**Kick-off: pouch cell edge ironing machine**

Battery laboratories build lithium pouch cells by hand. After the side flaps are trimmed and folded, they spring open again. We need a bench machine with an open, flat heated face. The operator presses each folded edge against it for a few seconds, and the fold stays flat.

We expect to sell 150 a year.

Targets:
- Flat working face at least 180 × 135 mm, no more than 90 mm above the bench.
- Whole machine within 230 mm wide, 320 mm deep and 180 mm high, to fit under a bench shelf. At most 10 kg, so one person can move it.
- Settable up to 220 °C, and there within 12 minutes from a 20 °C start.
- Settled, the control point holds within 3 °C of the setting, and the whole face within 10 °C.
- Case front and sides below 60 °C with the face at 220 °C in a 23 °C room.
- A hand leaning with 150 N anywhere on the face neither tips nor bends the machine.
- 220 V, 50 Hz, at most 1,000 W, because several machines share a circuit. No single control fault may let the face run away.
- A failed heating element or sensor can be changed on site with hand tools.

It must accept:
- The laboratories' own C13 mains cords (IEC 60320).
- Their stock 48 × 48 mm panel temperature controllers: IEC 61554 cut-out, 45 to 45.6 mm square, bodies 68.4 mm deep.

Use is indoors and dry, eight hours a day. The face is wiped when cold. Safety follows IEC 61010-1 and 61010-2-010.

Works cost should stay under €500.

We have turning, milling, sheet metal work, welding, printing and an assembly bench. Foundries, moulders, deep-hole drillers, coaters, insulation suppliers and electrical wholesalers are within reach.

## Design

**What the bench asks for**

1. *Design point.* I design for 250 °C, which leaves margin over the 220 °C asked. The load cases are full heat all day, a cold start, and a 150 N hand at a corner of the face.

**Leaving the face open**

2. *Console behind the plate.* Beside it, a 180 mm face and a 48 mm controller already take 228 of the 230 mm width, with nothing left for walls. Underneath, the controller, 15 mm of insulation and a 20 mm plate take 83 of the 90 mm height, and the electronics sit in the heat. Behind the plate, the case is 200 wide and 280 deep.

3. *A slope of 52°.* The panel face is 80/sin 52° = 101.5 mm long. Upright, it would bring the machine to 20 + 60 + 101.5 = 181.5 mm, over the limit; sloped, the height is 160 mm. The controller's rear corner stays 12 mm clear of the rear cover. The panel lies 10 mm deep in a recess, so the bezel is flush.

**An even face that lasts**

4. *Brass C360 plate, 200 × 155 × 20 mm.* Aluminium is lighter and conducts better, but heat-treated grades lose their temper over long hours at 250 °C, and face and threads soften. Steel conducts less than half as well. My thermal estimate puts brass's coldest point 6 °C below the setting; scaled by conductivity (115 to 50 W/m K), steel's is 14 °C below and misses the 10 °C target.

5. *20 mm thick.* This leaves 6 mm of brass above 8 mm heater bores and 3 mm above the M6 drillings, so every hole is blind and the face stays whole. Another 10 mm adds 2.6 kg and breaks the mass limit.

6. *Three 250 W cartridge heaters.* The plate weighs 5.0 kg and stores 5.0 × 0.38 = 1.9 kJ/°C, so 200 °C takes 380 kJ. With 78 W average loss, half my estimate at 220 °C, three heaters need 380/0.672 = 570 s, or 9.5 minutes. Two need 15 minutes and miss the target; four, with the controller, draw 1,005 W. A silicone mat heater would not stand 250 °C.

**Holding a plate that grows**

7. *Insulating slab, 15 mm ceramic fibre board.* With its underside at 60 °C it passes 0.07 × 0.031 × 190/0.015 = 27 W.

8. *Sprung shoulder screws.* The screws sit 50 mm from the plate's centre, so each moves 20×10⁻⁶ × 230 × 50 = 0.23 mm. Tight screws would fight this at every heating. Here 8 mm shoulders slide in radial slots 9.3 × 8.3 mm, which keep the plate centred. Each spring is compressed 3.5 mm at 20 N/mm and pulls with 70 N, hot or cold.

**Keeping heat out of hands and electronics**

9. *Deck cut away.* A full deck would touch about 285 cm² of slab. Three windows leave a rim and two 20 mm rails, about 120 cm². Air enters at the front of the bottom cover, sweeps the slab's underside and leaves high at the rear. Lower rear slots bring the controller fresh air. A 5 mm gap parts plate and console.

10. *Folded 1.52 mm DC01 steel.* A €10,000 casting or moulding tool would add €67 to each machine in the first year, so the cost aim decides for laser, press brake, welding and powder coat.

**Control, faults and repair**

11. *Solid state relay.* A contact relay switching every 20 s makes 1,440 operations in a day and reaches 100,000 in about 70 days. If the relay fails closed, a hand-reset cut-out under the plate opens at 280 °C. The rocker breaks both poles. Plate, panel and covers each have their own earth wire.

12. *Heaters leave through the console.* Set screws under the plate are reached through holes in bottom cover and slab. A slot across each bore's end lets a seized heater be levered out once the plate is off.

**Making it, 150 a year**

- Hot plate: bores gun-drilled in the solid, before any hole crosses them; then milled, drilled and tapped. Free-cutting brass suits the long bores.
- Slab: routed dry and sealed with heat-resisting paint. It has through holes only and round inside corners.
- Shell, sides and tray: laser cut and bent from one thickness, welded, ground and coated. Holes stay clear of bends.
- Control panel and covers: flat laser cuts. Threads, earth points and relay seat are masked from the coat.

**Bought**

Controller, rocker, warning label, fused C14 inlet, relay, terminal block, heaters, type K probe, cut-out, springs, shoulder screws, feet, grommets, clips, wire, crimp terminals and standard fasteners.

**Assembly**

1. Press nuts into the sheet parts; weld studs, tray and sides; grind and coat.
2. Fit the grommets. Start the set screws in the plate, since they cannot pass the slab. Lay slab and plate on the deck; fit springs and shoulder screws from below.
3. Slide in heaters and probe from the rear and nip their set screws. Clip their leads.
4. Fit cut-out, plate earth and their loom from below.
5. Fit feet, relay and block to the bottom cover and screw it on. Connect the plate's wires through the panel window and open rear.
6. Stick the warning label on the panel, fit controller and rocker to it, screw it in, and wire it from the rear.
7. Wire the inlet with the rear cover standing behind the case, then close it.
8. Test earth and insulation; limit the setting to 220 °C.

**Check against the brief**

- Face: met, 200 × 155 mm, 75 mm above the bench.
- Size: met, 200 × 283 × 160 mm over the rear screw heads.
- Mass: met, about 8 kg.
- 220 °C in 12 minutes: 9.5 calculated; to be tested.
- Control within 3 °C, face within 10 °C: to be tested; the estimate is 244 to 251 °C at a setting of 250 °C.
- Front and sides below 60 °C: to be tested. The estimate is 59 °C with the plate at 250 °C, about 54 °C at 220 °C.
- 150 N, tipping: met. Sideways, 150 × 24 mm = 3.6 N m against 78 N × 76 mm = 5.9 N m; forwards, 3.0 against about 7 N m.
- 150 N, bending: to be tested. At a corner, one foot takes about 195 N of its 206 N (21 kg) rating, enough for the brief; a 200 N lean would overload it and need a foot with a higher rating. If cover and side flange share this over 60 mm, they see about 100 MPa against DC01's lowest yield of 140 MPa; the cover alone would see twice as much, so the sharing must be worked out first.
- Supply: met, 755 W at 220 V.
- Runaway and IEC 61010: to be tested. The cut-out's seat lies 2 mm below the middle heater's bore, so it may trip early during warm-up; if it does, the seat must move away from the bore.
- Changing heater or probe on site: to be tested. The left heater passes the controller with only 0.7 mm to spare, which play in controller and panel can use up, so the controller's cut-out should move towards the rocker. New heater leads need a crimping tool.
- C13 cord and 48 × 48 controller: met; C14 inlet, and a 45.4 mm cut-out before coating. The air temperature around the controller is still to be measured against its rating.
- Wiping when cold: to be tested. The face has no holes, but drips at its edge could creep under the slab to the deck windows; if they do, that edge needs a seal.
- Cost: not costed; parts and hours must be priced before release. Folded steel, catalogue electrics and no special tools serve it.

Burns: at 250 °C the riser beside the plate reaches an estimated 70 °C and the underside 64 °C; the 220 °C limit brings them to 64 °C and 59 °C. The operator wears heat-resisting gloves, as the manual asks. A hot-surface label on the panel, between controller and rocker, warns of the riser as of the face: the riser ends only 5 mm above the face, so a hand that reaches it is already at the hotter brass.

Trade-offs I accept: nothing is sealed against liquids. The panel comes off only after its wires are undone from the rear; the bottom cover only after the panel, once its own wires are undone through the panel window and the rear.

design.py (build123d, millimetres) builds the pieces and their assembly, and ends with product, the parts list, where each made piece names the folder of its shop programs. Its other words: bodies: what moves as one, the first standing still; joins: how the copies of a body hold; joints: a tree, each at 0 in the pose drawn; flexible: thin and springy; order: each copy with the way it comes from, and how far; show: about six seconds of the product at work; carries: the load of its use; yearly: how many are made in a year; spec: the ratings, loads, sizes and flows of such a product; harnesses: wires and cables with their ends, holds and runs, cut to length. Part 1 of 2:

FILE: design.py
"""Pouch cell edge ironing machine: a brass hot plate on an insulating slab, on a welded steel case with a sloping console."""
from math import atan2, degrees, radians, tan

from build123d import *


# Sheet metal
T = 1.52  # 16 gauge steel
BEND_R, SOFT_R = 1, 6  # inside radii: square bends; the slope's two bends
BEND_OUT = BEND_R + T
BOTTOM_FLANGE, REAR_FLANGE = 32, 18
CLEAR = {3: 3.4, 4: 4.5, 5: 5.5}  # clearance holes by thread
COVER_CLEAR = {3: 3.6, 4: 5}  # in panel and covers: room for the coat and for the weldment's 0.3
CLINCH = {3: 4.2, 4: 5.4, 5: 6.4}  # clinch nut holes by thread

# Case: y from its front, z from the bottom cover's underside; the ground welds at its edges are drawn square
WIDTH, DEPTH, HEIGHT = 200, 280, 140
DECK_Z, RISER_Y, KNEE_Z, SLOPE = 20, 160, 60, 52
BROW_Y = RISER_Y + (HEIGHT - KNEE_Z) / tan(radians(SLOPE))
BACK_Y = DEPTH - T
LIP_GAP = 0.5  # the front stops short of the bottom cover, so that the sides seat on it
COVER_SCREW_X, BOTTOM_SCREW_Y, REAR_SCREW_Z = WIDTH / 2 - 10, (50, 230), (20, 120)
VENT_L, VENT_W, VENT_PITCH, VENTS = 40, 4, 8, 16
BOTTOM_VENT_Y = (28,)  # ahead of all wiring: air sweeps the deck's underside on its way to the console
REAR_VENT_Z = (26, 112)  # fresh air for the controller below, the outlet above
FOOT_D, FOOT_H, FOOT_X, FOOT_INSET = 30, 20, 76, 20
FOOT_SEAT = 5.6  # under the screw's head
FOOT_NUT_ROOM = 11  # hole in the side's flange: the feet stay on the bottom cover when it comes off

# Recess and control panel
RECESS_W, RECESS_H, RECESS_DEPTH, RECESS_UP = 176, 78, 10, 49.5  # up: from the knee to its middle
TRAY_H = RECESS_DEPTH + T
TRAY_OPENING, TRAY_GAP = (144, 60), 0.15
PANEL_SCREW_PITCH = (162, 65)
CONTROLLER_X, ROCKER_X = -34, 39
CONTROLLER_CUT = 45.4  # IEC 61554 cut-out for a 48 x 48 meter, 45 +0.6 after coating
ROCKER_CUT = (22.2, 28.7)  # snap-in cut-out for a 31 x 25 rocker, with room for the coat
LABEL_X, LABEL_SIDE, LABEL_T = 8, 25, 0.2  # the warning label, between controller and rocker

# Hot plate and slab: x, y from their middle
PLATE_L, PLATE_T, SLAB_T, CORNER_R = 155, 20, 15, 0.5
HEATER_X, LEAD_HOLE = 61, 14  # a heater behind each of the three openings
HEATER_D, HEATER_L = 8, 140  # cartridge in an H7 bore, 8 W/cm2; it warms the plate from rear to front
HEATER_BORE = HEATER_L + 1
DRIFT_SLOT, DRIFT_DEPTH = (12, 6.35), 12  # across each bore's end, to lever out a seized heater
PROBE_X, PROBE_HOLE, PROBE_D, PROBE_BORE, PROBE_DEPTH = 17, 6, 3, 3.2, 60  # 13 from the middle heater's sheath
PROBE_NECK, PROBE_POT, PROBE_TAIL, PROBE_CABLE = 15, 15, 35, 3
HEATER_TAIL, LEAD_PITCH, LEAD_SLEEVE = 10, 4, 3  # the leads cross the gap and the grommet straight, each in a second sleeve
SET_SCREW_Y, SET_SCREW_L = PLATE_L / 2 - 7, 5  # on the heaters' cold ends and on the probe
KEY_HOLE = 3.4  # in the slab: passes the 2 mm key, but no set screw; heaters and probe draw out through the console
CUTOUT_Y, CUTOUT_PITCH, PLATE_EARTH_AT = -10, 24, (-12, 12)
SEAT, SEAT_R, SEAT_DEPTH = (40, 20), 9, 4  # the cut-out is let into the plate, to leave 11 below its receptacles
COVER_KEY_HOLE = 4  # under each set screw: the wired bottom cover stays on when a heater is changed
RESET_HOLE = 5  # in the bottom cover, under the cut-out's button
WELL, WELL_R = (42, 44), 6  # through the slab, to the cut-out and the earth lug
TAPPED = {3: (2.5, 7, 9), 4: (3.3, 9, 12), 6: (5, 13, 16)}  # tap drill, thread depth, drilled depth
DRILL_POINT = 140
LEAD_Z = DECK_Z + SLAB_T + PLATE_T / 2

# The plate's mounting. Hot, it grows 0.23 at each screw: the shoulders slide in radial slots that keep it centred, and springs hold it down.
# The deck under the slab is cut away to a rim and two rails: with the plate at 250 C the front and sides stay under 60 C.
PLATE_SCREW_PITCH, SLAB_HOLE = (60, 80), 8.6
SHOULDER_D, SHOULDER_L, GUIDE_SLOT = 8, 25, (9.3, 8.3)  # ISO 7379, M6; its slot in the rail
SPRING_D, SPRING_WIRE, SPRING_FREE = 12, 1.6, 12
SPRING_L = SHOULDER_L - SLAB_T - T
DECK_RIM, DECK_OPEN_TO, RAIL_W = 10, RISER_Y - 8, 20

# Bought units
BEZEL, BEZEL_H = 48, 10
CONTROLLER_BODY, CONTROLLER_DEPTH = 44.6, 68.4
FASCIA_W, FASCIA_T, KEY_Y, KEY_PITCH = 41, 0.6, -14, 10.6
DISPLAY, DISPLAY_Y = (38, 28, 1.6), 5.5  # its board, behind the window
TERMINAL_X, TERMINAL_PITCH, TERMINAL_WELL, PAWL_W, PAWL_Z = 17.8, 6.2, 5, 12, 26
TERMINAL_T, ROCKER_TAB_L, INLET_TAB_L, BLOCK_CONTACT_L = 1, 9, 8, 16  # what the wires end on
ROCKER_RIM, ROCKER_BODY, ROCKER_PIVOT, ROCKER_TILT = (25, 31, 2.2), (21.7, 28.2, 17), 1.1, 12
ROCKER_TABS = {"L in": (5.5, 0), "N in": (-5.5, 0), "L out": (5.5, 10), "N out": (-5.5, 10)}
INLET_AT, INLET_CUT, INLET_PITCH, INLET_BEHIND = (50, 69), (27.7, 32.2), 40, 24  # IEC 60320 C14
INLET_PINS = {"L": (-7, 3), "N": (7, 3), "E": (0, 7)}  # IEC 60320-1: seen into the inlet with earth on top, line is on the left
RELAY_AT, RELAY_PITCH, RELAY_BASE, RELAY_SEAT = (14, 226), 47.6, 3, 14  # on bare steel with paste: the cover sheds its 4 W
RELAY_TURN = 90  # its mains end faces the plate, its control end the controller's terminals
RELAY_POLES = {1: (-24.3, -12.7), 2: (-24.3, 12.7), 3: (24.3, 12.7), 4: (24.3, -12.7)}
BLOCK_AT, BLOCK_PITCH, BLOCK_SEAT, BLOCK_WIRE_Z = (54, 242), 14, 6, 6  # where a driver reaches it from the open rear
TAB_X, TAB_TOP, FLAG_WIRE_Z, FLAG_REACH = 6, 22, 24, 11  # the cut-out's 6.3 x 0.8 tabs and their flag receptacles
SIDE_EARTH_Y, SIDE_EARTH_Z = (255, 230, 205), 65  # the first stud takes the inlet's wire alone
BOTTOM_EARTH, REAR_EARTH, PANEL_EARTH = (56, 192), (5, 69), (10, 8)
LUG_TURNS = (0, 180, 180, 45, 60, -60)  # the way each earth stud's first lug points
STUD_L, STUD_FLANGE, NUT_H = 12, 1, 3.2
LUG_T, LUG_NECK, LUG_REACH, LUG_D = 0.8, 6, 12, 3.2
PLATE_LUG_TILT = 45  # leads its wire away from the hot brass
CLIP_W, CLIP_T, CLIP_REACH = 10, 0.8, 11
CLIP_BORE = {"Wire clip": 6, "Pair clip": 5, "Probe clip": PROBE_CABLE}  # for three or four sleeved wires, for two, for the probe's cable
SIDE_CLIP, PROBE_CLIP, ROOF_CLIP, RISER_CLIP_X, RISER_CLIP_Z = (186, 36), (222, 56), (58, 254), 34, 38  # their studs
SPRING_WASHER = (4.1, 7.6, 0.9)  # DIN 127 B, M4: bore, outside, thickness
PAN_HEAD = {3: (5.6, 2.4), 4: (8, 3.1), 5: (9.5, 3.7)}  # ISO 7045: diameter, height

UP = (Align.CENTER, Align.CENTER, Align.MIN)
DOWN = (Align.CENTER, Align.CENTER, Align.MAX)
SLOPE_PLANE = Plane(Location((0, RISER_Y, KNEE_Z), (SLOPE, 0, 0)) * Location((0, RECESS_UP, 0)))


def pair(half, other=0):
    return [(-half, other), (half, other)]


def corners(pitch):
    return pair(pitch[0] / 2, -pitch[1] / 2) + pair(pitch[0] / 2, pitch[1] / 2)


HEATERS_X = (-HEATER_X, 0, HEATER_X)
RISER_HOLES = {**{x: LEAD_HOLE for x in HEATERS_X}, PROBE_X: PROBE_HOLE}
KEY_HOLES = sorted({at for x in RISER_HOLES for at in corners((2 * x, 2 * SET_SCREW_Y))})  # mirrored, so that the slab fits any way round
DRIFT_Y = PLATE_L / 2 - HEATER_BORE
FOOT_Y = (FOOT_INSET, DEPTH - FOOT_INSET)
FEET = [p for y in FOOT_Y for p in pair(FOOT_X, y)]
BOTTOM_SCREWS = [p for y in BOTTOM_SCREW_Y for p in pair(COVER_SCREW_X, y)]
REAR_SCREWS = [p for z in REAR_SCREW_Z for p in pair(COVER_SCREW_X, z)]


def case_outline(inset):
    """Side view of the case, inset from the shell's outer face."""
    bends = [((inset, DECK_Z - inset), BEND_OUT - inset),
             ((RISER_Y + inset, DECK_Z - inset), BEND_R + inset),
             ((RISER_Y + inset, KNEE_Z - inset * tan(radians(90 - SLOPE) / 2)), SOFT_R + T - inset),
             ((BROW_Y + inset * tan(radians(SLOPE) / 2), HEIGHT - inset), SOFT_R + T - inset)]
    with BuildSketch() as outline:
        Polygon((inset, T), (BACK_Y, T), (BACK_Y, HEIGHT - inset), *[at for at, _ in reversed(bends)], align=None)
        for at, radius in bends:
            fillet(outline.vertices().sort_by_distance((*at, 0))[0], radius)
    return outline.sketch


def bend_section(along_x, along_y):
    """A square bend in the sheet, its outside corner at the origin."""
    with BuildSketch() as section:
        with BuildLine():
            FilletPolyline((0, along_y), (0, 0), (along_x, 0), radius=BEND_OUT)
            FilletPolyline((T, along_y), (T, T), (along_x, T), radius=BEND_R)
            Line((along_x, 0), (along_x, T))
            Line((0, along_y), (T, along_y))
        make_face()
    return section.sketch


def drilled(d, depth):
    """A blind hole with the drill's point, from z = 0 down."""
    with BuildPart() as hole:
        Cylinder(d / 2, depth, align=DOWN)
        with Locations((0, 0, -depth)):
            Cone(0, d / 2, d / 2 / tan(radians(DRILL_POINT / 2)), align=DOWN)
    return hole.part


def tapped(m):
    core, thread, depth = TAPPED[m]
    with BuildPart() as hole:
        add(drilled(core, depth))
        Cylinder(m / 2, thread, align=DOWN)
    return hole.part


# Made pieces

def make_shell():
    """Front, deck, riser, slope and top in one strip."""
    with BuildPart() as shell:
        with BuildSketch(Plane.YZ):
            add(case_outline(0))
            add(case_outline(T), mode=Mode.SUBTRACT)
            Rectangle(T, T + LIP_GAP, align=Align.MIN, mode=Mode.SUBTRACT)
        extrude(amount=WIDTH / 2, both=True)
        with BuildSketch(SLOPE_PLANE):
            RectangleRounded(RECESS_W, RECESS_H, BEND_R)
        extrude(amount=-T, mode=Mode.SUBTRACT)
        with BuildSketch(Plane.XZ.offset(-RISER_Y)):
            for x, hole in RISER_HOLES.items():
                with Locations((x, LEAD_Z)):
                    Circle(hole / 2)
        extrude(amount=-T, mode=Mode.SUBTRACT)
        with BuildSketch(Plane.XY.offset(DECK_Z)):
            add(deck_openings())
        extrude(amount=-T, mode=Mode.SUBTRACT)
    return shell.part


def deck_openings():
    """Three windows under the slab; the two rails between them guide the plate's screws."""
    with BuildSketch() as openings:
        with Locations((0, DECK_RIM)):
            Rectangle(WIDTH - 2 * DECK_RIM, DECK_OPEN_TO - DECK_RIM, align=(Align.CENTER, Align.MIN))
        with Locations((0, PLATE_L / 2)), GridLocations(0, PLATE_SCREW_PITCH[1], 1, 2):
            Rectangle(WIDTH, RAIL_W, mode=Mode.SUBTRACT)
        fillet(openings.vertices(), 3)
        for x, y in corners(PLATE_SCREW_PITCH):
            with Locations((x, PLATE_L / 2 + y)):
                SlotOverall(*GUIDE_SLOT, rotation=degrees(atan2(y, x)))
    return openings.sketch


def side_web():
    """The flat of a side, inside its two bends."""
    with BuildSketch() as web:
        add(case_outline(T))
        with Locations((0, T + BEND_OUT)):
            Rectangle(BACK_Y - BEND_OUT, HEIGHT, align=Align.MIN, mode=Mode.INTERSECT)
    return web.sketch


def make_left_side():
    with BuildPart() as side:
        with BuildSketch(Plane.YZ):
            add(side_web())
        extrude(amount=T)
        with BuildSketch(Plane.XZ.offset(-T).shift_origin((0, T, T))):  # flange for the bottom cover
            add(bend_section(BOTTOM_FLANGE, 2 * BEND_OUT))
        extrude(amount=-(BACK_Y - BEND_OUT - T))
        with BuildSketch(Plane((0, BACK_Y, T + BEND_OUT), x_dir=(1, 0, 0), z_dir=(0, 0, -1))):  # flange for the rear cover
            add(bend_section(REAR_FLANGE, 2 * BEND_OUT))
        extrude(amount=-(HEIGHT - 2 * T - BEND_OUT))
        with Locations(*[(WIDTH / 2 - FOOT_X, y, T) for y in FOOT_Y]):
            Cylinder(FOOT_NUT_ROOM / 2, T, align=UP, mode=Mode.SUBTRACT)
        with Locations(*[(WIDTH / 2 - COVER_SCREW_X, y, T) for y in BOTTOM_SCREW_Y],
                       *[Location((WIDTH / 2 - COVER_SCREW_X, BACK_Y, z), (90, 0, 0)) for z in REAR_SCREW_Z]):
            Cylinder(CLINCH[4] / 2, T, align=UP, mode=Mode.SUBTRACT)
    return side.part


def make_right_side():
    return mirror(make_left_side(), Plane.YZ)


def tray_openings():
    with BuildSketch() as openings:
        RectangleRounded(*TRAY_OPENING, 3)
        with Locations(*corners(PANEL_SCREW_PITCH)):
            Circle(CLINCH[3] / 2)
    return openings.sketch


def make_tray():
    """Walls and ledge of the recess."""
    with BuildPart() as tray:
        with BuildSketch():
            Rectangle(RECESS_W - 2 * BEND_R, RECESS_H - 2 * BEND_R)
            add(tray_openings(), mode=Mode.SUBTRACT)
        extrude(amount=T)
        for angle in (0, 90, 180, 270):
            span, length = (RECESS_H, RECESS_W) if angle % 180 else (RECESS_W, RECESS_H)
            wall = Plane(Rot(0, 0, angle) * Location((-span / 2 - T, 0, 0), (90, 0, 0)))
            with BuildSketch(wall):
                add(bend_section(BEND_OUT + 1, TRAY_H))
            extrude(amount=length / 2 - BEND_R, both=True)
            with BuildSketch(wall):  # above the bend the walls close the corners
                with Locations((0, BEND_OUT)):
                    Rectangle(T, TRAY_H - BEND_OUT, align=Align.MIN)
            extrude(amount=length / 2 - TRAY_GAP, both=True)
    return tray.part


def make_control_panel():
    with BuildPart() as panel:
        with BuildSketch():
            RectangleRounded(RECESS_W - 2 * BEND_R, RECESS_H - 2 * BEND_R, 1)
            with Locations((CONTROLLER_X, 0)):
                Rectangle(CONTROLLER_CUT, CONTROLLER_CUT, mode=Mode.SUBTRACT)
            with Locations((ROCKER_X, 0)):
                Rectangle(*ROCKER_CUT, mode=Mode.SUBTRACT)
            with Locations(*corners(PANEL_SCREW_PITCH)):
                Circle(COVER_CLEAR[3] / 2, mode=Mode.SUBTRACT)
        extrude(amount=T)
    return panel.part


def vents(rows):
    with BuildSketch() as slots:
        with Locations(*[(0, row) for row in rows]), GridLocations(VENT_PITCH, 0, VENTS, 1):
            SlotOverall(VENT_L, VENT_W, rotation=90)
    return slots.sketch


def make_bottom_cover():
    with BuildPart() as cover:
        with BuildSketch():
            RectangleRounded(WIDTH, BACK_Y, 1.5, align=(Align.CENTER, Align.MIN))
            with Locations(*FEET):
                Circle(CLINCH[5] / 2, mode=Mode.SUBTRACT)
            with Locations(*BOTTOM_SCREWS):
                Circle(COVER_CLEAR[4] / 2, mode=Mode.SUBTRACT)
            with Locations(Location(RELAY_AT, RELAY_TURN)), Locations(*pair(RELAY_PITCH / 2)):
                Circle(CLINCH[4] / 2, mode=Mode.SUBTRACT)
            with Locations(BLOCK_AT):
                Circle(CLINCH[3] / 2, mode=Mode.SUBTRACT)
            with Locations((0, PLATE_L / 2 + CUTOUT_Y)):
                Circle(RESET_HOLE / 2, mode=Mode.SUBTRACT)
            with Locations(*[(x, PLATE_L / 2 + SET_SCREW_Y) for x in RISER_HOLES]):
                Circle(COVER_KEY_HOLE / 2, mode=Mode.SUBTRACT)
            add(vents(BOTTOM_VENT_Y), mode=Mode.SUBTRACT)
        extrude(amount=T)
    return cover.part


def make_rear_cover():
    """Seen from inside the case."""
    with BuildPart() as cover:
        with BuildSketch():
            with Locations((0, T)):
                RectangleRounded(WIDTH, HEIGHT - T, 1, align=(Align.CENTER, Align.MIN))
            with Locations(*REAR_SCREWS):
                Circle(COVER_CLEAR[4] / 2, mode=Mode.SUBTRACT)
            with Locations(INLET_AT):
                RectangleRounded(*INLET_CUT, 2, mode=Mode.SUBTRACT)
                with Locations(*pair(INLET_PITCH / 2)):
                    Circle(CLINCH[3] / 2, mode=Mode.SUBTRACT)
            add(vents(REAR_VENT_Z), mode=Mode.SUBTRACT)
        extrude(amount=T)
    return cover.part


def make_slab():
    """Rigid board of 400 kg/m3 and 0.07 W/m K, sealed with heat-resisting paint. Springs, plate and a leaning hand put 0.05 MPa on it, a tenth of what it bears."""
    with BuildPart() as slab:
        with BuildSketch():
            RectangleRounded(WIDTH, PLATE_L, CORNER_R)
            RectangleRounded(*WELL, WELL_R, mode=Mode.SUBTRACT)
            with Locations(*corners(PLATE_SCREW_PITCH)):
                Circle(SLAB_HOLE / 2, mode=Mode.SUBTRACT)
            with Locations(*KEY_HOLES):
                Circle(KEY_HOLE / 2, mode=Mode.SUBTRACT)
        extrude(amount=SLAB_T)
    return slab.part


UNDERSIDE_THREADS = {6: corners(PLATE_SCREW_PITCH), 4: [(x, SET_SCREW_Y) for x in sorted(RISER_HOLES)] + [PLATE_EARTH_AT], 3: pair(CUTOUT_PITCH / 2, CUTOUT_Y)}
THREAD_FLOOR = {6: 0, 4: 0, 3: SEAT_DEPTH}
REAR_EDGE = Location((0, PLATE_L / 2, PLATE_T / 2), (-90, 0, 0))


def make_hot_plate():
    """Every hole is blind, so the working face stays whole."""
    with BuildPart() as plate:
        with BuildSketch():
            RectangleRounded(WIDTH, PLATE_L, CORNER_R)
        extrude(amount=PLATE_T)
        with BuildSketch():
            with Locations((0, CUTOUT_Y)):
                RectangleRounded(*SEAT, SEAT_R)
        extrude(amount=SEAT_DEPTH, mode=Mode.SUBTRACT)
        with BuildSketch():
            with Locations(*[(x, DRIFT_Y) for x in HEATERS_X]):
                SlotOverall(*DRIFT_SLOT, rotation=90)
        extrude(amount=DRIFT_DEPTH, mode=Mode.SUBTRACT)
        for m, places in UNDERSIDE_THREADS.items():
            with Locations(*[Location((*at, THREAD_FLOOR[m]), (180, 0, 0)) for at in places]):
                add(tapped(m), mode=Mode.SUBTRACT)
        with Locations(REAR_EDGE):
            with Locations((PROBE_X, 0)):
                Cylinder(PROBE_BORE / 2, PROBE_DEPTH + 1, align=DOWN, mode=Mode.SUBTRACT)
            with Locations(*[(x, 0) for x in HEATERS_X]):
                Cylinder(HEATER_D / 2, HEATER_BORE, align=DOWN, mode=Mode.SUBTRACT)
    return plate.part


# Bought units: each seats on z = 0

def make_controller():
    with BuildPart() as case:
        with BuildSketch():
            RectangleRounded(BEZEL, BEZEL, 1.5)
        extrude(amount=BEZEL_H)
        chamfer(case.edges().group_by(Axis.Z)[-1], 1)
        with Locations((0, 0, BEZEL_H)):
            Box(FASCIA_W, FASCIA_W, FASCIA_T, align=DOWN, mode=Mode.SUBTRACT)
        with Locations((0, DISPLAY_Y, BEZEL_H - FASCIA_T)):
            Box(*DISPLAY, align=DOWN, mode=Mode.SUBTRACT)
        Box(CONTROLLER_BODY, CONTROLLER_BODY, CONTROLLER_DEPTH, align=DOWN)
        with Locations((0, 0, -CONTROLLER_DEPTH)), GridLocations(2 * TERMINAL_X, TERMINAL_PITCH, 2, 6):
            Box(9, TERMINAL_PITCH - 0.9, TERMINAL_WELL, align=UP, mode=Mode.SUBTRACT)
        with Locations((0, 0, -PAWL_Z)), GridLocations(0, CONTROLLER_BODY, 1, 2):  # ratchet notches for the clamp
            Box(PAWL_W + 1, 1.2, 2.5, align=UP, mode=Mode.SUBTRACT)
    return case.part


def make_controller_window():
    with BuildPart() as window:
        with Locations((0, FASCIA_W / 2, BEZEL_H)):
            Box(FASCIA_W, 30, FASCIA_T, align=(Align.CENTER, Align.MAX, Align.MAX))
        add(make_controller_digits(), mode=Mode.SUBTRACT)
    return window.part


def make_controller_keypad():
    with BuildPart() as keypad:
        with Locations((0, KEY_Y, BEZEL_H)):
            Box(FASCIA_W, 9, FASCIA_T, align=DOWN)
            with GridLocations(KEY_PITCH, 0, 4, 1):  # set, shift, down, up
                Cylinder(3, 0.8, align=UP)
        fillet(keypad.edges().group_by(Axis.Z)[-1], 0.6)
    return keypad.part


def make_controller_digits():
    """A board behind the window; its segments shine through the smooth face."""
    with BuildPart() as digits:
        with Locations((0, DISPLAY_Y, BEZEL_H - FASCIA_T)):
            Box(*DISPLAY, align=DOWN)
        with BuildSketch(Plane.XY.offset(BEZEL_H)):
            for tall, step, middle in ((10, 9.4, (0, 13)), (7, 7, (3, 0))):  # measured above, set below
                bar, wide = tall / 8, 0.6 * tall
                with Locations(middle), GridLocations(step, 0, 4, 1):
                    with GridLocations(0, (tall - bar) / 2, 1, 3):
                        Rectangle(wide - 2 * bar - 0.2, bar)
                    with GridLocations(wide - bar, tall / 2, 2, 2):
                        Rectangle(bar, tall / 2 - 0.3)
            with Locations((0, -7)), GridLocations(KEY_PITCH, 0, 4, 1):  # status lamps
                Rectangle(2, 1.2)
        extrude(amount=-FASCIA_T)
    return digits.part


def make_controller_clamp():
    with BuildPart() as clamp:
        with BuildSketch(Plane.XY.offset(-T)):
            Rectangle(BEZEL + 2, BEZEL + 2)
            Rectangle(CONTROLLER_BODY, CONTROLLER_BODY, mode=Mode.SUBTRACT)
        extrude(amount=-8)
        with BuildSketch(Plane.YZ):  # two sprung pawls
            side = CONTROLLER_BODY / 2
            Polygon((side, -8), (side, 2 - PAWL_Z), (side - 0.5, -PAWL_Z), (side + 1.2, -PAWL_Z), (side + 1.2, -8), align=None)
            mirror(about=Plane.YZ)
        extrude(amount=PAWL_W / 2, both=True)
    return clamp.part


def make_controller_terminals():
    with BuildPart() as terminals:
        with Locations((0, 0, TERMINAL_WELL - CONTROLLER_DEPTH)), GridLocations(2 * TERMINAL_X, TERMINAL_PITCH, 2, 6):
            Box(7, 5, TERMINAL_T, align=DOWN)
            Cylinder(2.4, 3, align=DOWN)
    return terminals.part


def make_switch_housing():
    wide, long, deep = ROCKER_BODY
    with BuildPart() as housing:
        with BuildSketch():
            RectangleRounded(*ROCKER_RIM[:2], 1)
        extrude(amount=ROCKER_RIM[2])
        chamfer(housing.edges().group_by(Axis.Z)[-1], 0.5)
        Box(wide, long, deep, align=DOWN)
        with BuildSketch(Plane.YZ):  # snap wedges
            Polygon((long / 2, -T), (long / 2, -11), (long / 2 + 0.8, -T - 0.3), align=None)
            mirror(about=Plane.YZ)
        extrude(amount=5, both=True)
        with Locations((0, 0, -7)):
            Box(wide - 3, long - 4, deep, align=UP, mode=Mode.SUBTRACT)
        with Locations((0, 0, ROCKER_PIVOT)):
            Cylinder(0.65, wide - 1, rotation=(0, 90, 0), mode=Mode.SUBTRACT)
        with Locations(*[(x, y, -deep) for x, y in ROCKER_TABS.values()]):
            Box(6.3, 0.8, ROCKER_TAB_L, align=DOWN)
    return housing.part


def make_switch_rocker():
    """About its pivot."""
    reach, wide = ROCKER_BODY[1] / 2 - 2.2, ROCKER_BODY[0] - 3.4
    top = 2 + reach * tan(radians(ROCKER_TILT))
    with BuildPart() as rocker:
        with BuildSketch(Plane.YZ):
            Circle(reach)
            Polygon((0, 2), (-reach, top), (-reach, -3), (reach, -3), (reach, top), align=None, mode=Mode.INTERSECT)
        extrude(amount=wide / 2, both=True)
        Cylinder(0.6, wide + 2.3, rotation=(0, 90, 0))
    return rocker.part


def make_warning_label():
    """A warning triangle; its print is not drawn."""
    height = LABEL_SIDE * 3 ** 0.5 / 2
    with BuildPart() as label:
        with BuildSketch() as triangle:
            Polygon((-LABEL_SIDE / 2, -height / 2), (LABEL_SIDE / 2, -height / 2), (0, height / 2), align=None)
            fillet(triangle.vertices(), 1.5)
        extrude(amount=LABEL_T)
    return label.part


def make_inlet():
    with BuildPart() as inlet:
        with BuildSketch():
            RectangleRounded(31, 36, 2)
            SlotCenterToCenter(INLET_PITCH, 10)
        extrude(amount=3)
        with BuildSketch():
            RectangleRounded(INLET_CUT[0] - 0.6, INLET_CUT[1] - 0.6, 2.3)
        extrude(amount=-INLET_BEHIND)
        with BuildSketch(Plane.XY.offset(3)) as mouth:
            with Locations((0, 5)):
                Rectangle(24.6, 16.6)
            chamfer(mouth.vertices().group_by(Axis.Y)[-1], 5)
        extrude(amount=-16.5, mode=Mode.SUBTRACT)
        with BuildSketch(Plane.XY.offset(3)):  # the fuse drawer's seam
            with Locations((0, -10.2)):
                Rectangle(24, 8)
                Rectangle(23, 7, mode=Mode.SUBTRACT)
        extrude(amount=-1.5, mode=Mode.SUBTRACT)
        with Locations(*INLET_PINS.values()):
            with Locations((0, 0, 1.5)):
                Box(2, 4, 16, align=DOWN)
            with Locations((0, 0, -INLET_BEHIND)):
                Box(0.8, 6.3, INLET_TAB_L, align=DOWN)
        with Locations((0, 0, 3)), Locations(*pair(INLET_PITCH / 2)):
            CounterSinkHole(CLEAR[3] / 2, 3.36, counter_sink_angle=90)
    return inlet.part


def make_relay_base():
    with BuildPart() as base:
        with BuildSketch():
            RectangleRounded(60, 45, 2)
            with Locations(*pair(RELAY_PITCH / 2)):
                Circle(CLEAR[4] / 2, mode=Mode.SUBTRACT)
            with Locations((RELAY_PITCH / 2, 0)):  # one hole is an open slot
                Rectangle(10, CLEAR[4], align=(Align.MIN, Align.CENTER), mode=Mode.SUBTRACT)
        extrude(amount=RELAY_BASE)
    return base.part


def make_relay():
    with BuildPart() as body:
        with BuildSketch(Plane.XY.offset(RELAY_BASE)):
            RectangleRounded(59, 44, 2)
            with Locations(*pair(RELAY_PITCH / 2 + 5)):
                SlotOverall(20, 10, mode=Mode.SUBTRACT)
        extrude(amount=20)
        with Locations((0, 0, RELAY_SEAT)), Locations(*RELAY_POLES.values()):
            Box(12, 11, 10, align=UP, mode=Mode.SUBTRACT)
    return body.part


def make_relay_terminals():
    with BuildPart() as terminals:
        with Locations((0, 0, RELAY_SEAT)), Locations(*RELAY_POLES.values()):
            Box(10, 9, TERMINAL_T, align=UP)
            Cylinder(3.5, 4, align=UP)
    return terminals.part


def make_block_contacts():
    with BuildPart() as contacts:
        with Locations((0, 0, BLOCK_WIRE_Z)), Locations(*pair(BLOCK_PITCH / 2)):
            Box(5, BLOCK_CONTACT_L, 6)
            with GridLocations(0, 9, 1, 2):
                Cylinder(2, 7, align=UP)
            Cylinder(1.6, BLOCK_CONTACT_L, rotation=(90, 0, 0), mode=Mode.SUBTRACT)
    return contacts.part


def make_terminal_block():
    with BuildPart() as block:
        Box(24, 22, 16, align=UP)
        with Locations((0, 0, BLOCK_WIRE_Z)), Locations(*pair(BLOCK_PITCH / 2)):
            Box(5, 22, 6, mode=Mode.SUBTRACT)
            with GridLocations(0, 9, 1, 2):
                Cylinder(2.2, 10, align=UP, mode=Mode.SUBTRACT)
        with Locations((0, 0, 16)):
            CounterBoreHole(CLEAR[3] / 2, 3.3, 16 - BLOCK_SEAT)
    return block.part


def make_heater():
    with BuildPart() as heater:
        Cylinder(HEATER_D / 2 - 0.02, HEATER_L, align=DOWN)
        chamfer(heater.edges().sort_by(Axis.Z)[0], 0.5)
    return heater.part


def make_heater_leads():
    with BuildPart() as leads:
        with Locations(*pair(LEAD_PITCH / 2)):
            Cylinder(LEAD_SLEEVE / 2, HEATER_TAIL, align=UP)
    return leads.part


def make_thermocouple():
    with BuildPart() as probe:
        Cylinder(PROBE_D / 2, PROBE_DEPTH, align=DOWN)
        Cylinder(PROBE_D / 2, PROBE_NECK, align=UP)
        with Locations((0, 0, PROBE_NECK)):  # the potted joint with its lead, inside the console
            Cylinder(2.5, PROBE_POT, align=UP)
    return probe.part


def make_thermocouple_lead():
    with BuildPart() as lead:
        with BuildSketch(Plane.XY.offset(PROBE_TAIL)):
            Circle(PROBE_CABLE / 2)
        extrude(amount=PROBE_NECK + PROBE_POT - PROBE_TAIL)
    return lead.part


def make_cutout_cap():
    with BuildPart() as cap:
        with BuildSketch():
            SlotCenterToCenter(CUTOUT_PITCH, 8)
            with Locations(*pair(CUTOUT_PITCH / 2)):
                Circle(CLEAR[3] / 2, mode=Mode.SUBTRACT)
        extrude(amount=0.8)
        Cylinder(8.1, 4.5, align=UP)
    return cap.part


def make_cutout():
    with BuildPart() as body:
        with Locations((0, 0, 4.5)):
            Cylinder(7.5, 8.5, align=UP)
            Cylinder(1.5, 13, align=UP)  # reset button: a 3 mm pin reaches it from below, between the two boots
    return body.part


def make_cutout_tabs():
    with BuildPart() as tabs:
        with Locations((0, 0, TAB_TOP)), Locations(*pair(TAB_X)):
            Box(0.8, 6.3, 9, align=DOWN)
    return tabs.part


def make_flag_receptacle():
    """Placed like the cut-out, but on its tab; the wire leaves square to the tab."""
    with BuildPart() as receptacle:
        with Locations((0, 0, FLAG_WIRE_Z)):
            Box(2.4, 7.6, 10, align=DOWN)
        with BuildSketch(Plane.XZ.offset(FLAG_REACH)):
            with Locations((0, FLAG_WIRE_Z)):
                Rectangle(2.4, 3)
        extrude(amount=-FLAG_REACH - 3.8)
        with Locations((0, 0, TAB_TOP)):
            Box(0.7, 6.3, 9, align=DOWN, mode=Mode.SUBTRACT)  # the 0.8 tab spreads its springs
    return receptacle.part


def make_receptacle_boot():
    with BuildPart() as boot:
        with BuildSketch(Plane.YZ):
            Polygon((4.8, 13), (4.8, FLAG_WIRE_Z + 2.5), (-FLAG_REACH - 3, FLAG_WIRE_Z + 2.5), (-FLAG_REACH - 3, FLAG_WIRE_Z - 2.5),
                    (-4.8, FLAG_WIRE_Z - 2.5), (-4.8, 13), align=None)
        extrude(amount=2.2, both=True)
        with Locations((0, 0, FLAG_WIRE_Z)):
            Box(2.4, 7.6, 11, align=DOWN, mode=Mode.SUBTRACT)
            with Locations((0, 3.8)):
                Box(2.4, 2 * FLAG_REACH, 3, align=(Align.CENTER, Align.MAX, Align.CENTER), mode=Mode.SUBTRACT)
    return boot.part


def make_grommet(hole, lip):
    with BuildPart() as grommet:
        with Locations((0, 0, lip / 2), (0, 0, -T - lip / 2)):
            Cylinder(hole / 2 + lip, lip)
        fillet(grommet.edges().filter_by(GeomType.CIRCLE), 0.4 * lip)
        Cylinder(hole / 2, T, align=DOWN)
        Hole(hole / 2 - lip)
    return grommet.part


def make_foot():
    with BuildPart() as foot:
        Cone(FOOT_D / 2 - 2, FOOT_D / 2, FOOT_H, align=DOWN)
        fillet(foot.edges().group_by(Axis.Z)[0], 2)
        with Locations(Location((0, 0, -FOOT_H), (180, 0, 0))):
            CounterBoreHole(CLEAR[5] / 2, 5.5, FOOT_H - FOOT_SEAT)
        with Locations((0, 0, -FOOT_SEAT)):  # its moulded-in washer
            Cylinder(6.3, 1, align=UP, mode=Mode.SUBTRACT)
    return foot.part


def lug_mouth(tilt):
    """Where the wire leaves a lug that is bent up at its neck."""
    return Pos(LUG_NECK, 0) * Rot(0, -tilt, 0) * Pos(LUG_REACH - LUG_NECK, 0, LUG_D / 2) * Plane.YZ.location


def make_earth_lug(tilt=0):
    with BuildPart() as lug:
        with BuildSketch():
            Circle(4)
            Rectangle(LUG_NECK, LUG_D, align=(Align.MIN, Align.CENTER))
            Circle(2.15, mode=Mode.SUBTRACT)
        extrude(amount=LUG_T)
        with BuildSketch(Plane(lug_mouth(tilt))):
            with Locations((0, (LUG_T - LUG_D) / 2)):
                Rectangle(LUG_D, LUG_T)
        extrude(amount=LUG_NECK - LUG_REACH)
        with BuildSketch(Plane(lug_mouth(tilt))):
            RectangleRounded(LUG_D, LUG_D, 1.2)
        extrude(amount=-5)
    return lug.part


def make_wire_clip(bore):
    """Its wires run along y."""
    with BuildPart() as clip:
        with BuildSketch(Plane.XZ):
            with Locations((CLIP_W / 2, 0)):
                Rectangle(CLIP_W / 2 + CLIP_REACH, 2 * CLIP_T, align=(Align.MAX, Align.MIN))
            with Locations((-CLIP_REACH, bore / 2 + CLIP_T)):
                Circle(bore / 2 + CLIP_T)
                Circle(bore / 2, mode=Mode.SUBTRACT)
        extrude(amount=CLIP_W / 2, both=True)
        Hole(CLEAR[4] / 2)
    return clip.part


# Fasteners

def make_weld_stud():
    with BuildPart() as stud:
        Cylinder(2.75, STUD_FLANGE, align=UP)
        Cylinder(2, STUD_L, align=UP)
    return stud.part


def make_pan_screw(m, length):
    d, h = PAN_HEAD[m]
    with BuildPart() as screw:
        Cylinder(d / 2, h, align=UP)
        fillet(screw.edges().sort_by(Axis.Z)[-1], 0.55 * h)
        with Locations((0, 0, h)), PolarLocations(0, 2, angular_range=180):  # cross recess
            Box(m, m / 4, 0.6 * h, align=DOWN, mode=Mode.SUBTRACT)
        Cylinder(m / 2, length, align=DOWN)
    return screw.part


def make_set_screw():
    with BuildPart() as screw:
        Cylinder(2, SET_SCREW_L, align=DOWN)
        chamfer(screw.edges().sort_by(Axis.Z)[0], 0.5)
        with BuildSketch():
            RegularPolygon(1, 6, major_radius=False)
        extrude(amount=-2, mode=Mode.SUBTRACT)
    return screw.part


def make_plate_screw():
    """Its shoulder seats tight on z = 0."""
    with BuildPart() as screw:
        Cylinder(3, 11, align=DOWN)
        chamfer(screw.edges().sort_by(Axis.Z)[0], 0.6)
        Cylinder(SHOULDER_D / 2, SHOULDER_L, align=UP)
        with Locations((0, 0, SHOULDER_L)):
            Cylinder(6.5, 5.5, align=UP)
        with BuildSketch(screw.faces().sort_by(Axis.Z)[-1]):
            RegularPolygon(2, 6, major_radius=False)
        extrude(amount=-3.3, mode=Mode.SUBTRACT)
    return screw.part


def make_inlet_screw():
    with BuildPart() as screw:
        Cylinder(1.5, 8, align=DOWN)
        Cone(1.5, 3.36, 1.86, align=DOWN)
        with BuildSketch():
            RegularPolygon(1, 6, major_radius=False)
        extrude(amount=-1.3, mode=Mode.SUBTRACT)
    return screw.part


def make_washer(bore, outside, thickness):
    with BuildPart() as washer:
        Cylinder(outside / 2, thickness, align=UP)
        Hole(bore / 2)
    return washer.part


def make_clinch_nut(m):
    d, h = {3: (6.3, 1.5), 4: (7.9, 2), 5: (8.7, 2)}[m]
    with BuildPart() as nut:
        Cylinder(d / 2, h, align=UP)
        Cylinder(CLINCH[m] / 2, 0.9, align=DOWN)
        Hole(m / 2)
    return nut.part


def make_stud_nut():
    with BuildPart() as nut:
        with BuildSketch():
            RegularPolygon(3.5, 6, major_radius=False)
            Circle(2, mode=Mode.SUBTRACT)
        extrude(amount=NUT_H)
    return nut.part


# Places

ABOVE, BELOW, FRONT, BEHIND, LEFT, RIGHT = (0, 0, 1), (0, 0, -1), (0, -1, 0), (0, 1, 0), (-1, 0, 0), (1, 0, 0)
FLIP = Rot(180, 0, 0)
CASE = Pos(0, 0, FOOT_H)
TRAY = CASE * SLOPE_PLANE.location * Pos(0, 0, -T - TRAY_H)
PANEL = TRAY * Pos(0, 0, 2 * T)  # its front face
CONTROLLER, SWITCH = PANEL * Pos(CONTROLLER_X, 0), PANEL * Pos(ROCKER_X, 0)
PIVOT = SWITCH * Pos(0, 0, ROCKER_PIVOT)
SLAB = CASE * Pos(0, PLATE_L / 2, DECK_Z)
PLATE = SLAB * Pos(0, 0, SLAB_T)
PROBE = PLATE * REAR_EDGE * Pos(PROBE_X, 0)
HEATERS = [PLATE * REAR_EDGE * Pos(x, 0) for x in HEATERS_X]
SET_SCREWS = [PLATE * Pos(x, SET_SCREW_Y, (PLATE_T - d) / 2 - SET_SCREW_L) * FLIP for x, d in [*[(x, HEATER_D - 0.04) for x in HEATERS_X], (PROBE_X, PROBE_D)]]
RISER = CASE * Pos(0, RISER_Y, LEAD_Z) * Rot(90, 0, 0)
CUTOUT = PLATE * Pos(0, CUTOUT_Y, SEAT_DEPTH) * FLIP
FLAGS = [CUTOUT * Pos(at) for at in pair(TAB_X)]
PLATE_EARTH = PLATE * Pos(PLATE_EARTH_AT) * FLIP
REAR = CASE * Pos(0, DEPTH, 0) * Rot(90, 0, 0)
INLET = REAR * Pos(INLET_AT) * Rot(0, 180, 0)
RELAY, BLOCK = CASE * Pos(*RELAY_AT, T) * Rot(0, 0, RELAY_TURN), CASE * Pos(*BLOCK_AT, T)
WALL = Rot(0, -90, 0)
STUD_SEATS = [*[CASE * Pos(WIDTH / 2 - T, y, SIDE_EARTH_Z) * WALL for y in SIDE_EARTH_Y], CASE * Pos(*BOTTOM_EARTH, T),
              REAR * Pos(*REAR_EARTH, T), PANEL * Pos(*PANEL_EARTH, -T) * FLIP]
STUDS = [seat * Rot(0, 0, turn) for seat, turn in zip(STUD_SEATS, LUG_TURNS)]
DOUBLE, SECOND_TURN = (2, 3), 215  # these studs take a second lug, which points up and back, away from the tray
LUG_SEAT = STUD_FLANGE + NUT_H  # the lugs lie between two nuts
LUGS = [stud * Pos(0, 0, LUG_SEAT) for stud in STUDS] + [STUDS[n - 1] * Pos(0, 0, LUG_SEAT + LUG_T) * Rot(0, 0, SECOND_TURN) for n in DOUBLE]
LUG_STUDS = [*range(1, len(STUDS) + 1), *DOUBLE]
ON_LUGS = [stud * Pos(0, 0, LUG_SEAT + LUG_T * (1 + (n in DOUBLE))) for n, stud in enumerate(STUDS, 1)]
RISER_BACK = CASE * Pos(0, RISER_Y + T, RISER_CLIP_Z) * Rot(0, 0, -90) * WALL
CLIPS = {  # all on the welded case, none on a cover
    "Wire clip": [SLAB * Pos(0, PLATE_SCREW_PITCH[1] / 2, -T) * FLIP, Pos(RISER_CLIP_X, 0) * RISER_BACK, CASE * Pos(*ROOF_CLIP, HEIGHT - T) * Rot(0, 0, 90) * FLIP],
    "Pair clip": [Pos(-RISER_CLIP_X, 0) * RISER_BACK, CASE * Pos(WIDTH / 2 - T, *SIDE_CLIP) * WALL],
    "Probe clip": [CASE * Pos(T - WIDTH / 2, *PROBE_CLIP) * Rot(0, 0, 180) * WALL]}
CLIP_STUDS = {f"{kind}-{n}": place for kind, places in CLIPS.items() for n, place in enumerate(places, 1)}
PLATE_SCREWS = [PLATE * Pos(at) * FLIP for at in corners(PLATE_SCREW_PITCH)]


def copies(piece, frame, points, z=0, turn=Rot(0, 0, 0)):
    return [frame * Pos(x, y, z) * turn * piece for x, y in points]


def stacked(piece, places, z=0):
    return [place * Pos(0, 0, z) * piece for place in places]


def clips(kind):
    return stacked(make_wire_clip(CLIP_BORE[kind]), CLIPS[kind], STUD_FLANGE)

if __name__ == "__main__":
    m3_nut, m4_nut = make_clinch_nut(3), make_clinch_nut(4)
    m3_screw, m4_screw, cover_screw = make_pan_screw(3, 6), make_pan_screw(4, 8), make_pan_screw(4, 6)
    lug, m4_spring, stud, stud_nut = make_earth_lug(), make_washer(*SPRING_WASHER), make_weld_stud(), make_stud_nut()
    assembly = Compound(children=[
        CASE * make_shell(),  # Shell-1
        CASE * Pos(-WIDTH / 2, 0, 0) * make_left_side(),  # Left side-1
        CASE * Pos(WIDTH / 2, 0, 0) * make_right_side(),  # Right side-1
        TRAY * make_tray(),  # Tray-1
        PANEL * Pos(0, 0, -T) * make_control_panel(),  # Control panel-1
        CASE * make_bottom_cover(),  # Bottom cover-1
        REAR * make_rear_cover(),  # Rear cover-1
        SLAB * make_slab(),  # Insulating slab-1
        PLATE * make_hot_plate(),  # Hot plate-1
        CONTROLLER * make_controller(),  # Controller-1
        CONTROLLER * make_controller_window(),  # Controller window-1
        CONTROLLER * make_controller_keypad(),  # Controller keypad-1
        CONTROLLER * make_controller_digits(),  # Controller digits-1
        CONTROLLER * make_controller_terminals(),  # Controller terminals-1
        CONTROLLER * make_controller_clamp(),  # Controller clamp-1
        SWITCH * make_switch_housing(),  # Switch housing-1
        PIVOT * Rot(-ROCKER_TILT, 0, 0) * make_switch_rocker(),  # Switch rocker-1
        PANEL * Pos(LABEL_X, 0) * make_warning_label(),  # Warning label-1
        INLET * make_inlet(),  # Mains inlet-1
        RELAY * make_relay(),  # Relay-1
        RELAY * make_relay_base(),  # Relay base-1
        RELAY * make_relay_terminals(),  # Relay terminals-1
        BLOCK * make_terminal_block(),  # Terminal block-1
        BLOCK * make_block_contacts(),  # Terminal block contacts-1
        *stacked(make_heater(), HEATERS),  # Heater
        *stacked(make_heater_leads(), HEATERS),  # Heater leads
        PROBE * make_thermocouple(),  # Thermocouple-1
        PROBE * make_thermocouple_lead(),  # Thermocouple lead-1
        CUTOUT * make_cutout(),  # Thermal cut-out-1
        CUTOUT * make_cutout_cap(),  # Cut-out cap-1
        CUTOUT * make_cutout_tabs(),  # Cut-out tabs-1
        *stacked(make_flag_receptacle(), FLAGS),  # Flag receptacle
        *stacked(make_receptacle_boot(), FLAGS),  # Receptacle boot
        *copies(make_grommet(LEAD_HOLE, 2), RISER, [(x, 0) for x in HEATERS_X]),  # Grommet
        RISER * Pos(PROBE_X, 0) * make_grommet(PROBE_HOLE, 1.4),  # Probe grommet-1
        *copies(make_foot(), CASE, FEET),  # Foot
        *copies(make_washer(CLEAR[5], 12.6, 1), CASE, FEET, -FOOT_SEAT),  # Foot washer
        *copies(make_pan_screw(5, 10), CASE, FEET, -FOOT_SEAT, FLIP),  # Foot screw
        *copies(make_clinch_nut(5), CASE, FEET, T),  # Foot nut
        *copies(m3_screw, PANEL, corners(PANEL_SCREW_PITCH)),  # Panel screw
        *copies(m3_nut, TRAY, corners(PANEL_SCREW_PITCH), 0, FLIP),  # Panel nut
        *copies(cover_screw, CASE, BOTTOM_SCREWS, 0, FLIP),  # Bottom screw
        *copies(m4_nut, CASE, BOTTOM_SCREWS, 2 * T),  # Bottom nut
        *copies(cover_screw, REAR, REAR_SCREWS, 0, FLIP),  # Rear screw
        *copies(m4_nut, REAR, REAR_SCREWS, 2 * T),  # Rear nut
        *copies(make_inlet_screw(), INLET, pair(INLET_PITCH / 2), 3),  # Inlet screw
        *copies(m3_nut, INLET, pair(INLET_PITCH / 2), -T, FLIP),  # Inlet nut
        *copies(m4_spring, RELAY, pair(RELAY_PITCH / 2), RELAY_BASE),  # Relay spring washer
        *copies(m4_screw, RELAY, pair(RELAY_PITCH / 2), RELAY_BASE + SPRING_WASHER[2]),  # Relay screw
        *copies(m4_nut, RELAY, pair(RELAY_PITCH / 2), -T, FLIP),  # Relay nut
        BLOCK * Pos(0, 0, BLOCK_SEAT) * make_pan_screw(3, 10),  # Block screw-1
        BLOCK * Pos(0, 0, -T) * FLIP * m3_nut,  # Block nut-1
        *stacked(make_washer(SPRING_D - 2 * SPRING_WIRE, SPRING_D, SPRING_L), PLATE_SCREWS, SLAB_T + T),  # Plate spring
        *stacked(make_plate_screw(), PLATE_SCREWS),  # Plate screw
        *stacked(make_set_screw(), SET_SCREWS),  # Set screw
        *copies(m3_screw, CUTOUT, pair(CUTOUT_PITCH / 2), 0.8),  # Cut-out screw
        *stacked(stud, STUDS),  # Earth stud
        *stacked(stud_nut, STUDS, STUD_FLANGE),  # Earth base nut
        *stacked(lug, LUGS),  # Earth lug
        *stacked(m4_spring, ON_LUGS),  # Earth spring washer
        *stacked(stud_nut, ON_LUGS, SPRING_WASHER[2]),  # Earth nut
        *stacked(stud, CLIP_STUDS.values()),  # Clip stud
        *clips("Wire clip"),  # Wire clip
        *clips("Pair clip"),  # Pair clip
        *clips("Probe clip"),  # Probe clip
        *stacked(stud_nut, CLIP_STUDS.values(), STUD_FLANGE + 2 * CLIP_T),  # Clip nut
        PLATE_EARTH * make_earth_lug(PLATE_LUG_TILT),  # Plate earth lug-1
        PLATE_EARTH * Pos(0, 0, LUG_T) * m4_spring,  # Plate earth washer-1
        PLATE_EARTH * Pos(0, 0, LUG_T + SPRING_WASHER[2]) * m4_screw,  # Plate earth screw-1
    ])


# Wiring. A detachable C13 cord feeds the fused inlet; both poles pass the switch to the controller and the load.
# The load's live runs through relay and cut-out to the block, where the three heaters lie in parallel

def heading(place, way):
    return list((place * Pos(way)).position - place.position)


def end(copy, by, place, out, **more):
    return {"on": copy, "by": by, "at": list(place.position), "out": heading(place, out), **more}


def ends(copy, by, place, pins, out, **more):
    """Like terminals side by side."""
    middle = sum(map(Vector, pins.values()), Vector()) / len(pins)
    return end(copy, by, place * Pos(middle), out, pins={str(pin): list((place * Pos(at)).position) for pin, at in pins.items()}, **more)


def ring_lug(copy, lug, mouth, **more):
    return end(copy, "ring M4", mouth, ABOVE, drawn=lug, **more)


def earth_lug(n, **more):
    return ring_lug(f"Earth stud-{LUG_STUDS[n - 1]}", f"Earth lug-{n}", LUGS[n - 1] * lug_mouth(0), **more)


def inlet_flag(pole):
    """The wire leaves upward, clear of the switch's receptacles."""
    return end("Mains inlet-1", "flag 6.3", INLET * Pos(*INLET_PINS[pole], -INLET_BEHIND - INLET_TAB_L / 2), BEHIND)


def switch_spades(side):
    pins = {pole: (*ROCKER_TABS[f"{pole} {side}"], -ROCKER_BODY[2] - ROCKER_TAB_L / 2) for pole in "LN"}
    return ends("Switch housing-1", "spade 6.3", SWITCH, pins, BELOW, row=RIGHT, after=PANEL_ON)


def controller_forks(*poles):
    """1 (+) and 2 relay drive, 5 (live) and 6 mains, 10 and 11 (+) sensor; the wires leave sideways."""
    side = 1 if poles[0] <= 6 else -1
    pins = {n: (side * TERMINAL_X, (2.5 - (n - 1) % 6) * TERMINAL_PITCH, TERMINAL_WELL - TERMINAL_T - CONTROLLER_DEPTH) for n in poles}
    return ends("Controller terminals-1", "fork M3", CONTROLLER, pins, (side, 0, 0), row=heading(CONTROLLER, BELOW), after=PANEL_ON)


def relay_pole(n, **more):
    """1 and 2 mains, 3 (+) and 4 control."""
    by, out = ("ring M4", LEFT) if n <= 2 else ("fork M3", RIGHT)
    return end("Relay terminals-1", by, RELAY * Pos(*RELAY_POLES[n], RELAY_SEAT + TERMINAL_T), out, row=ABOVE, **more)


def block_ferrules(poles, out, **more):
    mouths = zip("NL", pair(BLOCK_PITCH / 2, out[1] * BLOCK_CONTACT_L / 2))
    return ends("Terminal block contacts-1", "ferrule", BLOCK, {pole: (*at, BLOCK_WIRE_Z) for pole, at in mouths if pole in poles}, out, **more)


def in_clip(name):
    place = CLIP_STUDS[name] * Pos(-CLIP_REACH, 0, STUD_FLANGE + CLIP_T + CLIP_BORE[name.split("-")[0]] / 2)
    return {"by": name, "at": list(place.position), "along": heading(place, BEHIND)}


def breakout(at, along):
    return {"at": at, "along": along}


def covered(cover, *via):
    return {"via": via, "cover": cover}


VOLTS, HEATER_W, CONTROLLER_W, DRIVE_A = 220, 250, 5, 0.02
LOAD_W = len(HEATERS) * HEATER_W
INPUT_W = LOAD_W + CONTROLLER_W
HEATER_A, CONTROLLER_A, LOAD_A, INPUT_A = (round(watts / VOLTS, 2) for watts in (HEATER_W, CONTROLLER_W, LOAD_W, INPUT_W))
LIVE, NEUTRAL, EARTH = (f"0.75 mm2 {colour} silicone" for colour in ("brown", "blue", "green-yellow"))  # 300/500 V, 180 C
PLUS, MINUS = (f"0.5 mm2 {colour} silicone" for colour in ("red", "black"))  # insulated as for mains
HOT, HOT_EARTH = (f"0.75 mm2 {colour} glass braid" for colour in ("white", "green-yellow"))  # 400 C: whatever goes to the plate
GLASS_SLEEVE = "white sleeve"  # silicone-coated glass, its breakouts bound with glass tape
BOTTOM_ON, PANEL_ON = "Bottom screw-1", "Panel screw-1"

harnesses = [
    # the heaters' own leads, along the riser; the three of a pole share one 2.5 mm2 ferrule
    {"name": "Heater leads", "after": "Thermocouple-1",
     "ends": {**{f"heater{n}": ends(f"Heater leads-{n}", "lead", place * Pos(0, 0, HEATER_TAIL), dict(zip("NL", pair(LEAD_PITCH / 2))), ABOVE) for n, place in enumerate(HEATERS, 1)},
              "block": block_ferrules("NL", FRONT, after=BOTTOM_ON)},
     "holds": {"left": in_clip("Pair clip-1"), "right": in_clip("Wire clip-2"), "branch": breakout((54, 192, 48), BEHIND)},
     "runs": [["heater1", 45, (-57, 175, 60), "left"], covered(GLASS_SLEEVE, "left", 69, "right"), ["heater2", 55, (2, 175, 57), (14, 172, 48), "right"],
              covered(GLASS_SLEEVE, "right", 37, "branch"), ["heater3", 37, "branch"], ["branch", 52, (56, 208, 46), "block"]],
     "wires": [[net, f"heater{n}.{pole}", f"block.{pole}", HOT, HEATER_A] for n in (1, 2, 3) for pole, net in (("L", "L_HEAT"), ("N", "N_SW"))]},
    # the probe's own cable, unbroken to the controller, along the left side where no mains runs
    {"name": "Probe cable", "after": "Thermocouple-1",
     "ends": {"probe": end("Thermocouple lead-1", "lead", PROBE * Pos(0, 0, PROBE_TAIL), ABOVE), "controller": controller_forks(10, 11)},
     "holds": {"side": in_clip("Probe clip-1")},
     "runs": [["probe", 142, (0, 207, 65), (-68, 198, 65), "side", 48, "controller"]],
     "cables": [{"kind": "2x0.22 type K thermocouple cable, green glass braid", "d": PROBE_CABLE, "from": "probe", "to": "controller",
                 "cores": [["TC+", "1", "11", "green", 0], ["TC-", "2", "10", "white", 0]]}]},
    # cut-out and plate earth, under the deck
    {"name": "Plate loom", "after": "Cut-out screw-1",
     "ends": {**{f"cutout{n}": end("Cut-out tabs-1", "flag 6.3", flag * Pos(0, -FLAG_REACH, FLAG_WIRE_Z), FRONT, drawn=f"Flag receptacle-{n}") for n, flag in enumerate(FLAGS, 1)},
              "plate": ring_lug("Hot plate-1", "Plate earth lug-1", PLATE_EARTH * lug_mouth(PLATE_LUG_TILT)), "case": earth_lug(3, after="Earth lug-3"),
              "relay2": relay_pole(2, after=BOTTOM_ON), "block": block_ferrules("L", BEHIND, after=BOTTOM_ON)},
     "holds": {"deck": in_clip("Wire clip-1"), "branch": breakout((-9, 164, 30), (1, 3, 0)), "side": in_clip("Pair clip-2")},
     "runs": [["cutout1", 41, "deck"], ["cutout2", 45, "deck"], ["plate", 50, (3, 93, 38), (-2, 100, 31), "deck"], covered(GLASS_SLEEVE, "deck", 48, "branch"), ["branch", 35, "relay2"],
              covered(GLASS_SLEEVE, "branch", 125, (10, 175, 28), (70, 168, 31), "side"), ["side", 42, "case"], ["side", 112, (84, 245, 38), (72, 266, 32), "block"]],
     "wires": [["L_SSR", "relay2.1", "cutout1.1", HOT, LOAD_A], ["L_HEAT", "cutout2.1", "block.L", HOT, LOAD_A], ["PE", "case.1", "plate.1", HOT_EARTH]]},
    # the next three go on the bottom cover at the bench; each of the switch's receptacles takes two wires
    {"name": "Switched mains", "after": "Relay screw-1",
     "ends": {"switch": switch_spades("out"), "controller": controller_forks(5, 6), "relay1": relay_pole(1), "block": block_ferrules("N", BEHIND)},
     "holds": {"branch": breakout((28, 241, 74), (-1, 0, -2))},
     "runs": [["switch", 33, "branch"], ["branch", 42, "controller"], ["branch", 95, (28, 230, 55), (36, 200, 52), (32, 183, 45), "relay1"], ["branch", 70, (32, 250, 55), (46, 264, 40), "block"]],
     "wires": [["L_SW", "switch.L", "relay1.1", LIVE, LOAD_A], ["N_SW", "switch.N", "block.N", NEUTRAL, LOAD_A],
               ["L_SW", "switch.L", "controller.5", LIVE, CONTROLLER_A], ["N_SW", "switch.N", "controller.6", NEUTRAL, CONTROLLER_A]]},
    {"name": "Relay drive", "after": "Relay screw-1",
     "ends": {"controller": controller_forks(1, 2), "relay3": relay_pole(3), "relay4": relay_pole(4)},
     "holds": {"branch": breakout((14, 267, 56), BELOW)},
     "runs": [covered("twisted", "controller", 45, "branch"), ["branch", 30, "relay3"], ["branch", 30, "relay4"]],
     "wires": [["SSR+", "controller.1", "relay3.1", PLUS, DRIVE_A], ["SSR-", "controller.2", "relay4.1", MINUS, DRIVE_A]]},
    {"name": "Bottom earth", "after": "Earth lug-4", "ends": {"cover": earth_lug(4), "case": earth_lug(2, after="Earth lug-2")},
     "runs": [["cover", 85, (80, 224, 35), "case"]], "wires": [["PE", "case.1", "cover.1", EARTH]]},
    {"name": "Panel earth", "after": "Earth lug-6", "ends": {"panel": earth_lug(6), "case": earth_lug(8, after="Earth lug-8")},
     "runs": [["panel", 105, (50, 230, 128), "case"]], "wires": [["PE", "case.1", "panel.1", EARTH]]},
    # its loop under the roof lets the rear cover stand 120 off; the earths are the longest branches, and the last to be pulled
    {"name": "Inlet loom", "after": "Earth lug-1",
     "ends": {**{f"inlet{pole}": inlet_flag(pole) for pole in INLET_PINS}, "switch": switch_spades("in"),
              "main_earth": earth_lug(1), "case": earth_lug(7, after="Earth lug-7"), "cover": earth_lug(5)},
     "holds": {"roof": in_clip("Wire clip-3"), "branch": breakout((18, 256, 122), RIGHT)},
     "runs": [["switch", 128, (52, 233, 80), (76, 234, 110), "roof"], ["main_earth", 80, "roof"], ["case", 80, "roof"],
              covered(GLASS_SLEEVE, "roof", 130, (0, 243, 148), (-19, 249, 134), "branch"),
              ["branch", 42, "inletN"], ["branch", 56, (46, 250, 117), "inletL"], ["branch", 65, (45, 260, 132), (53, 259, 118), "inletE"], ["branch", 60, (36, 263, 120), (24, 271, 112), "cover"]],
     "wires": [["L", "inletL.1", "switch.L", LIVE, INPUT_A], ["N", "inletN.1", "switch.N", NEUTRAL, INPUT_A],
               ["PE", "inletE.1", "main_earth.1", EARTH], ["PE", "case.1", "cover.1", EARTH]]},
]
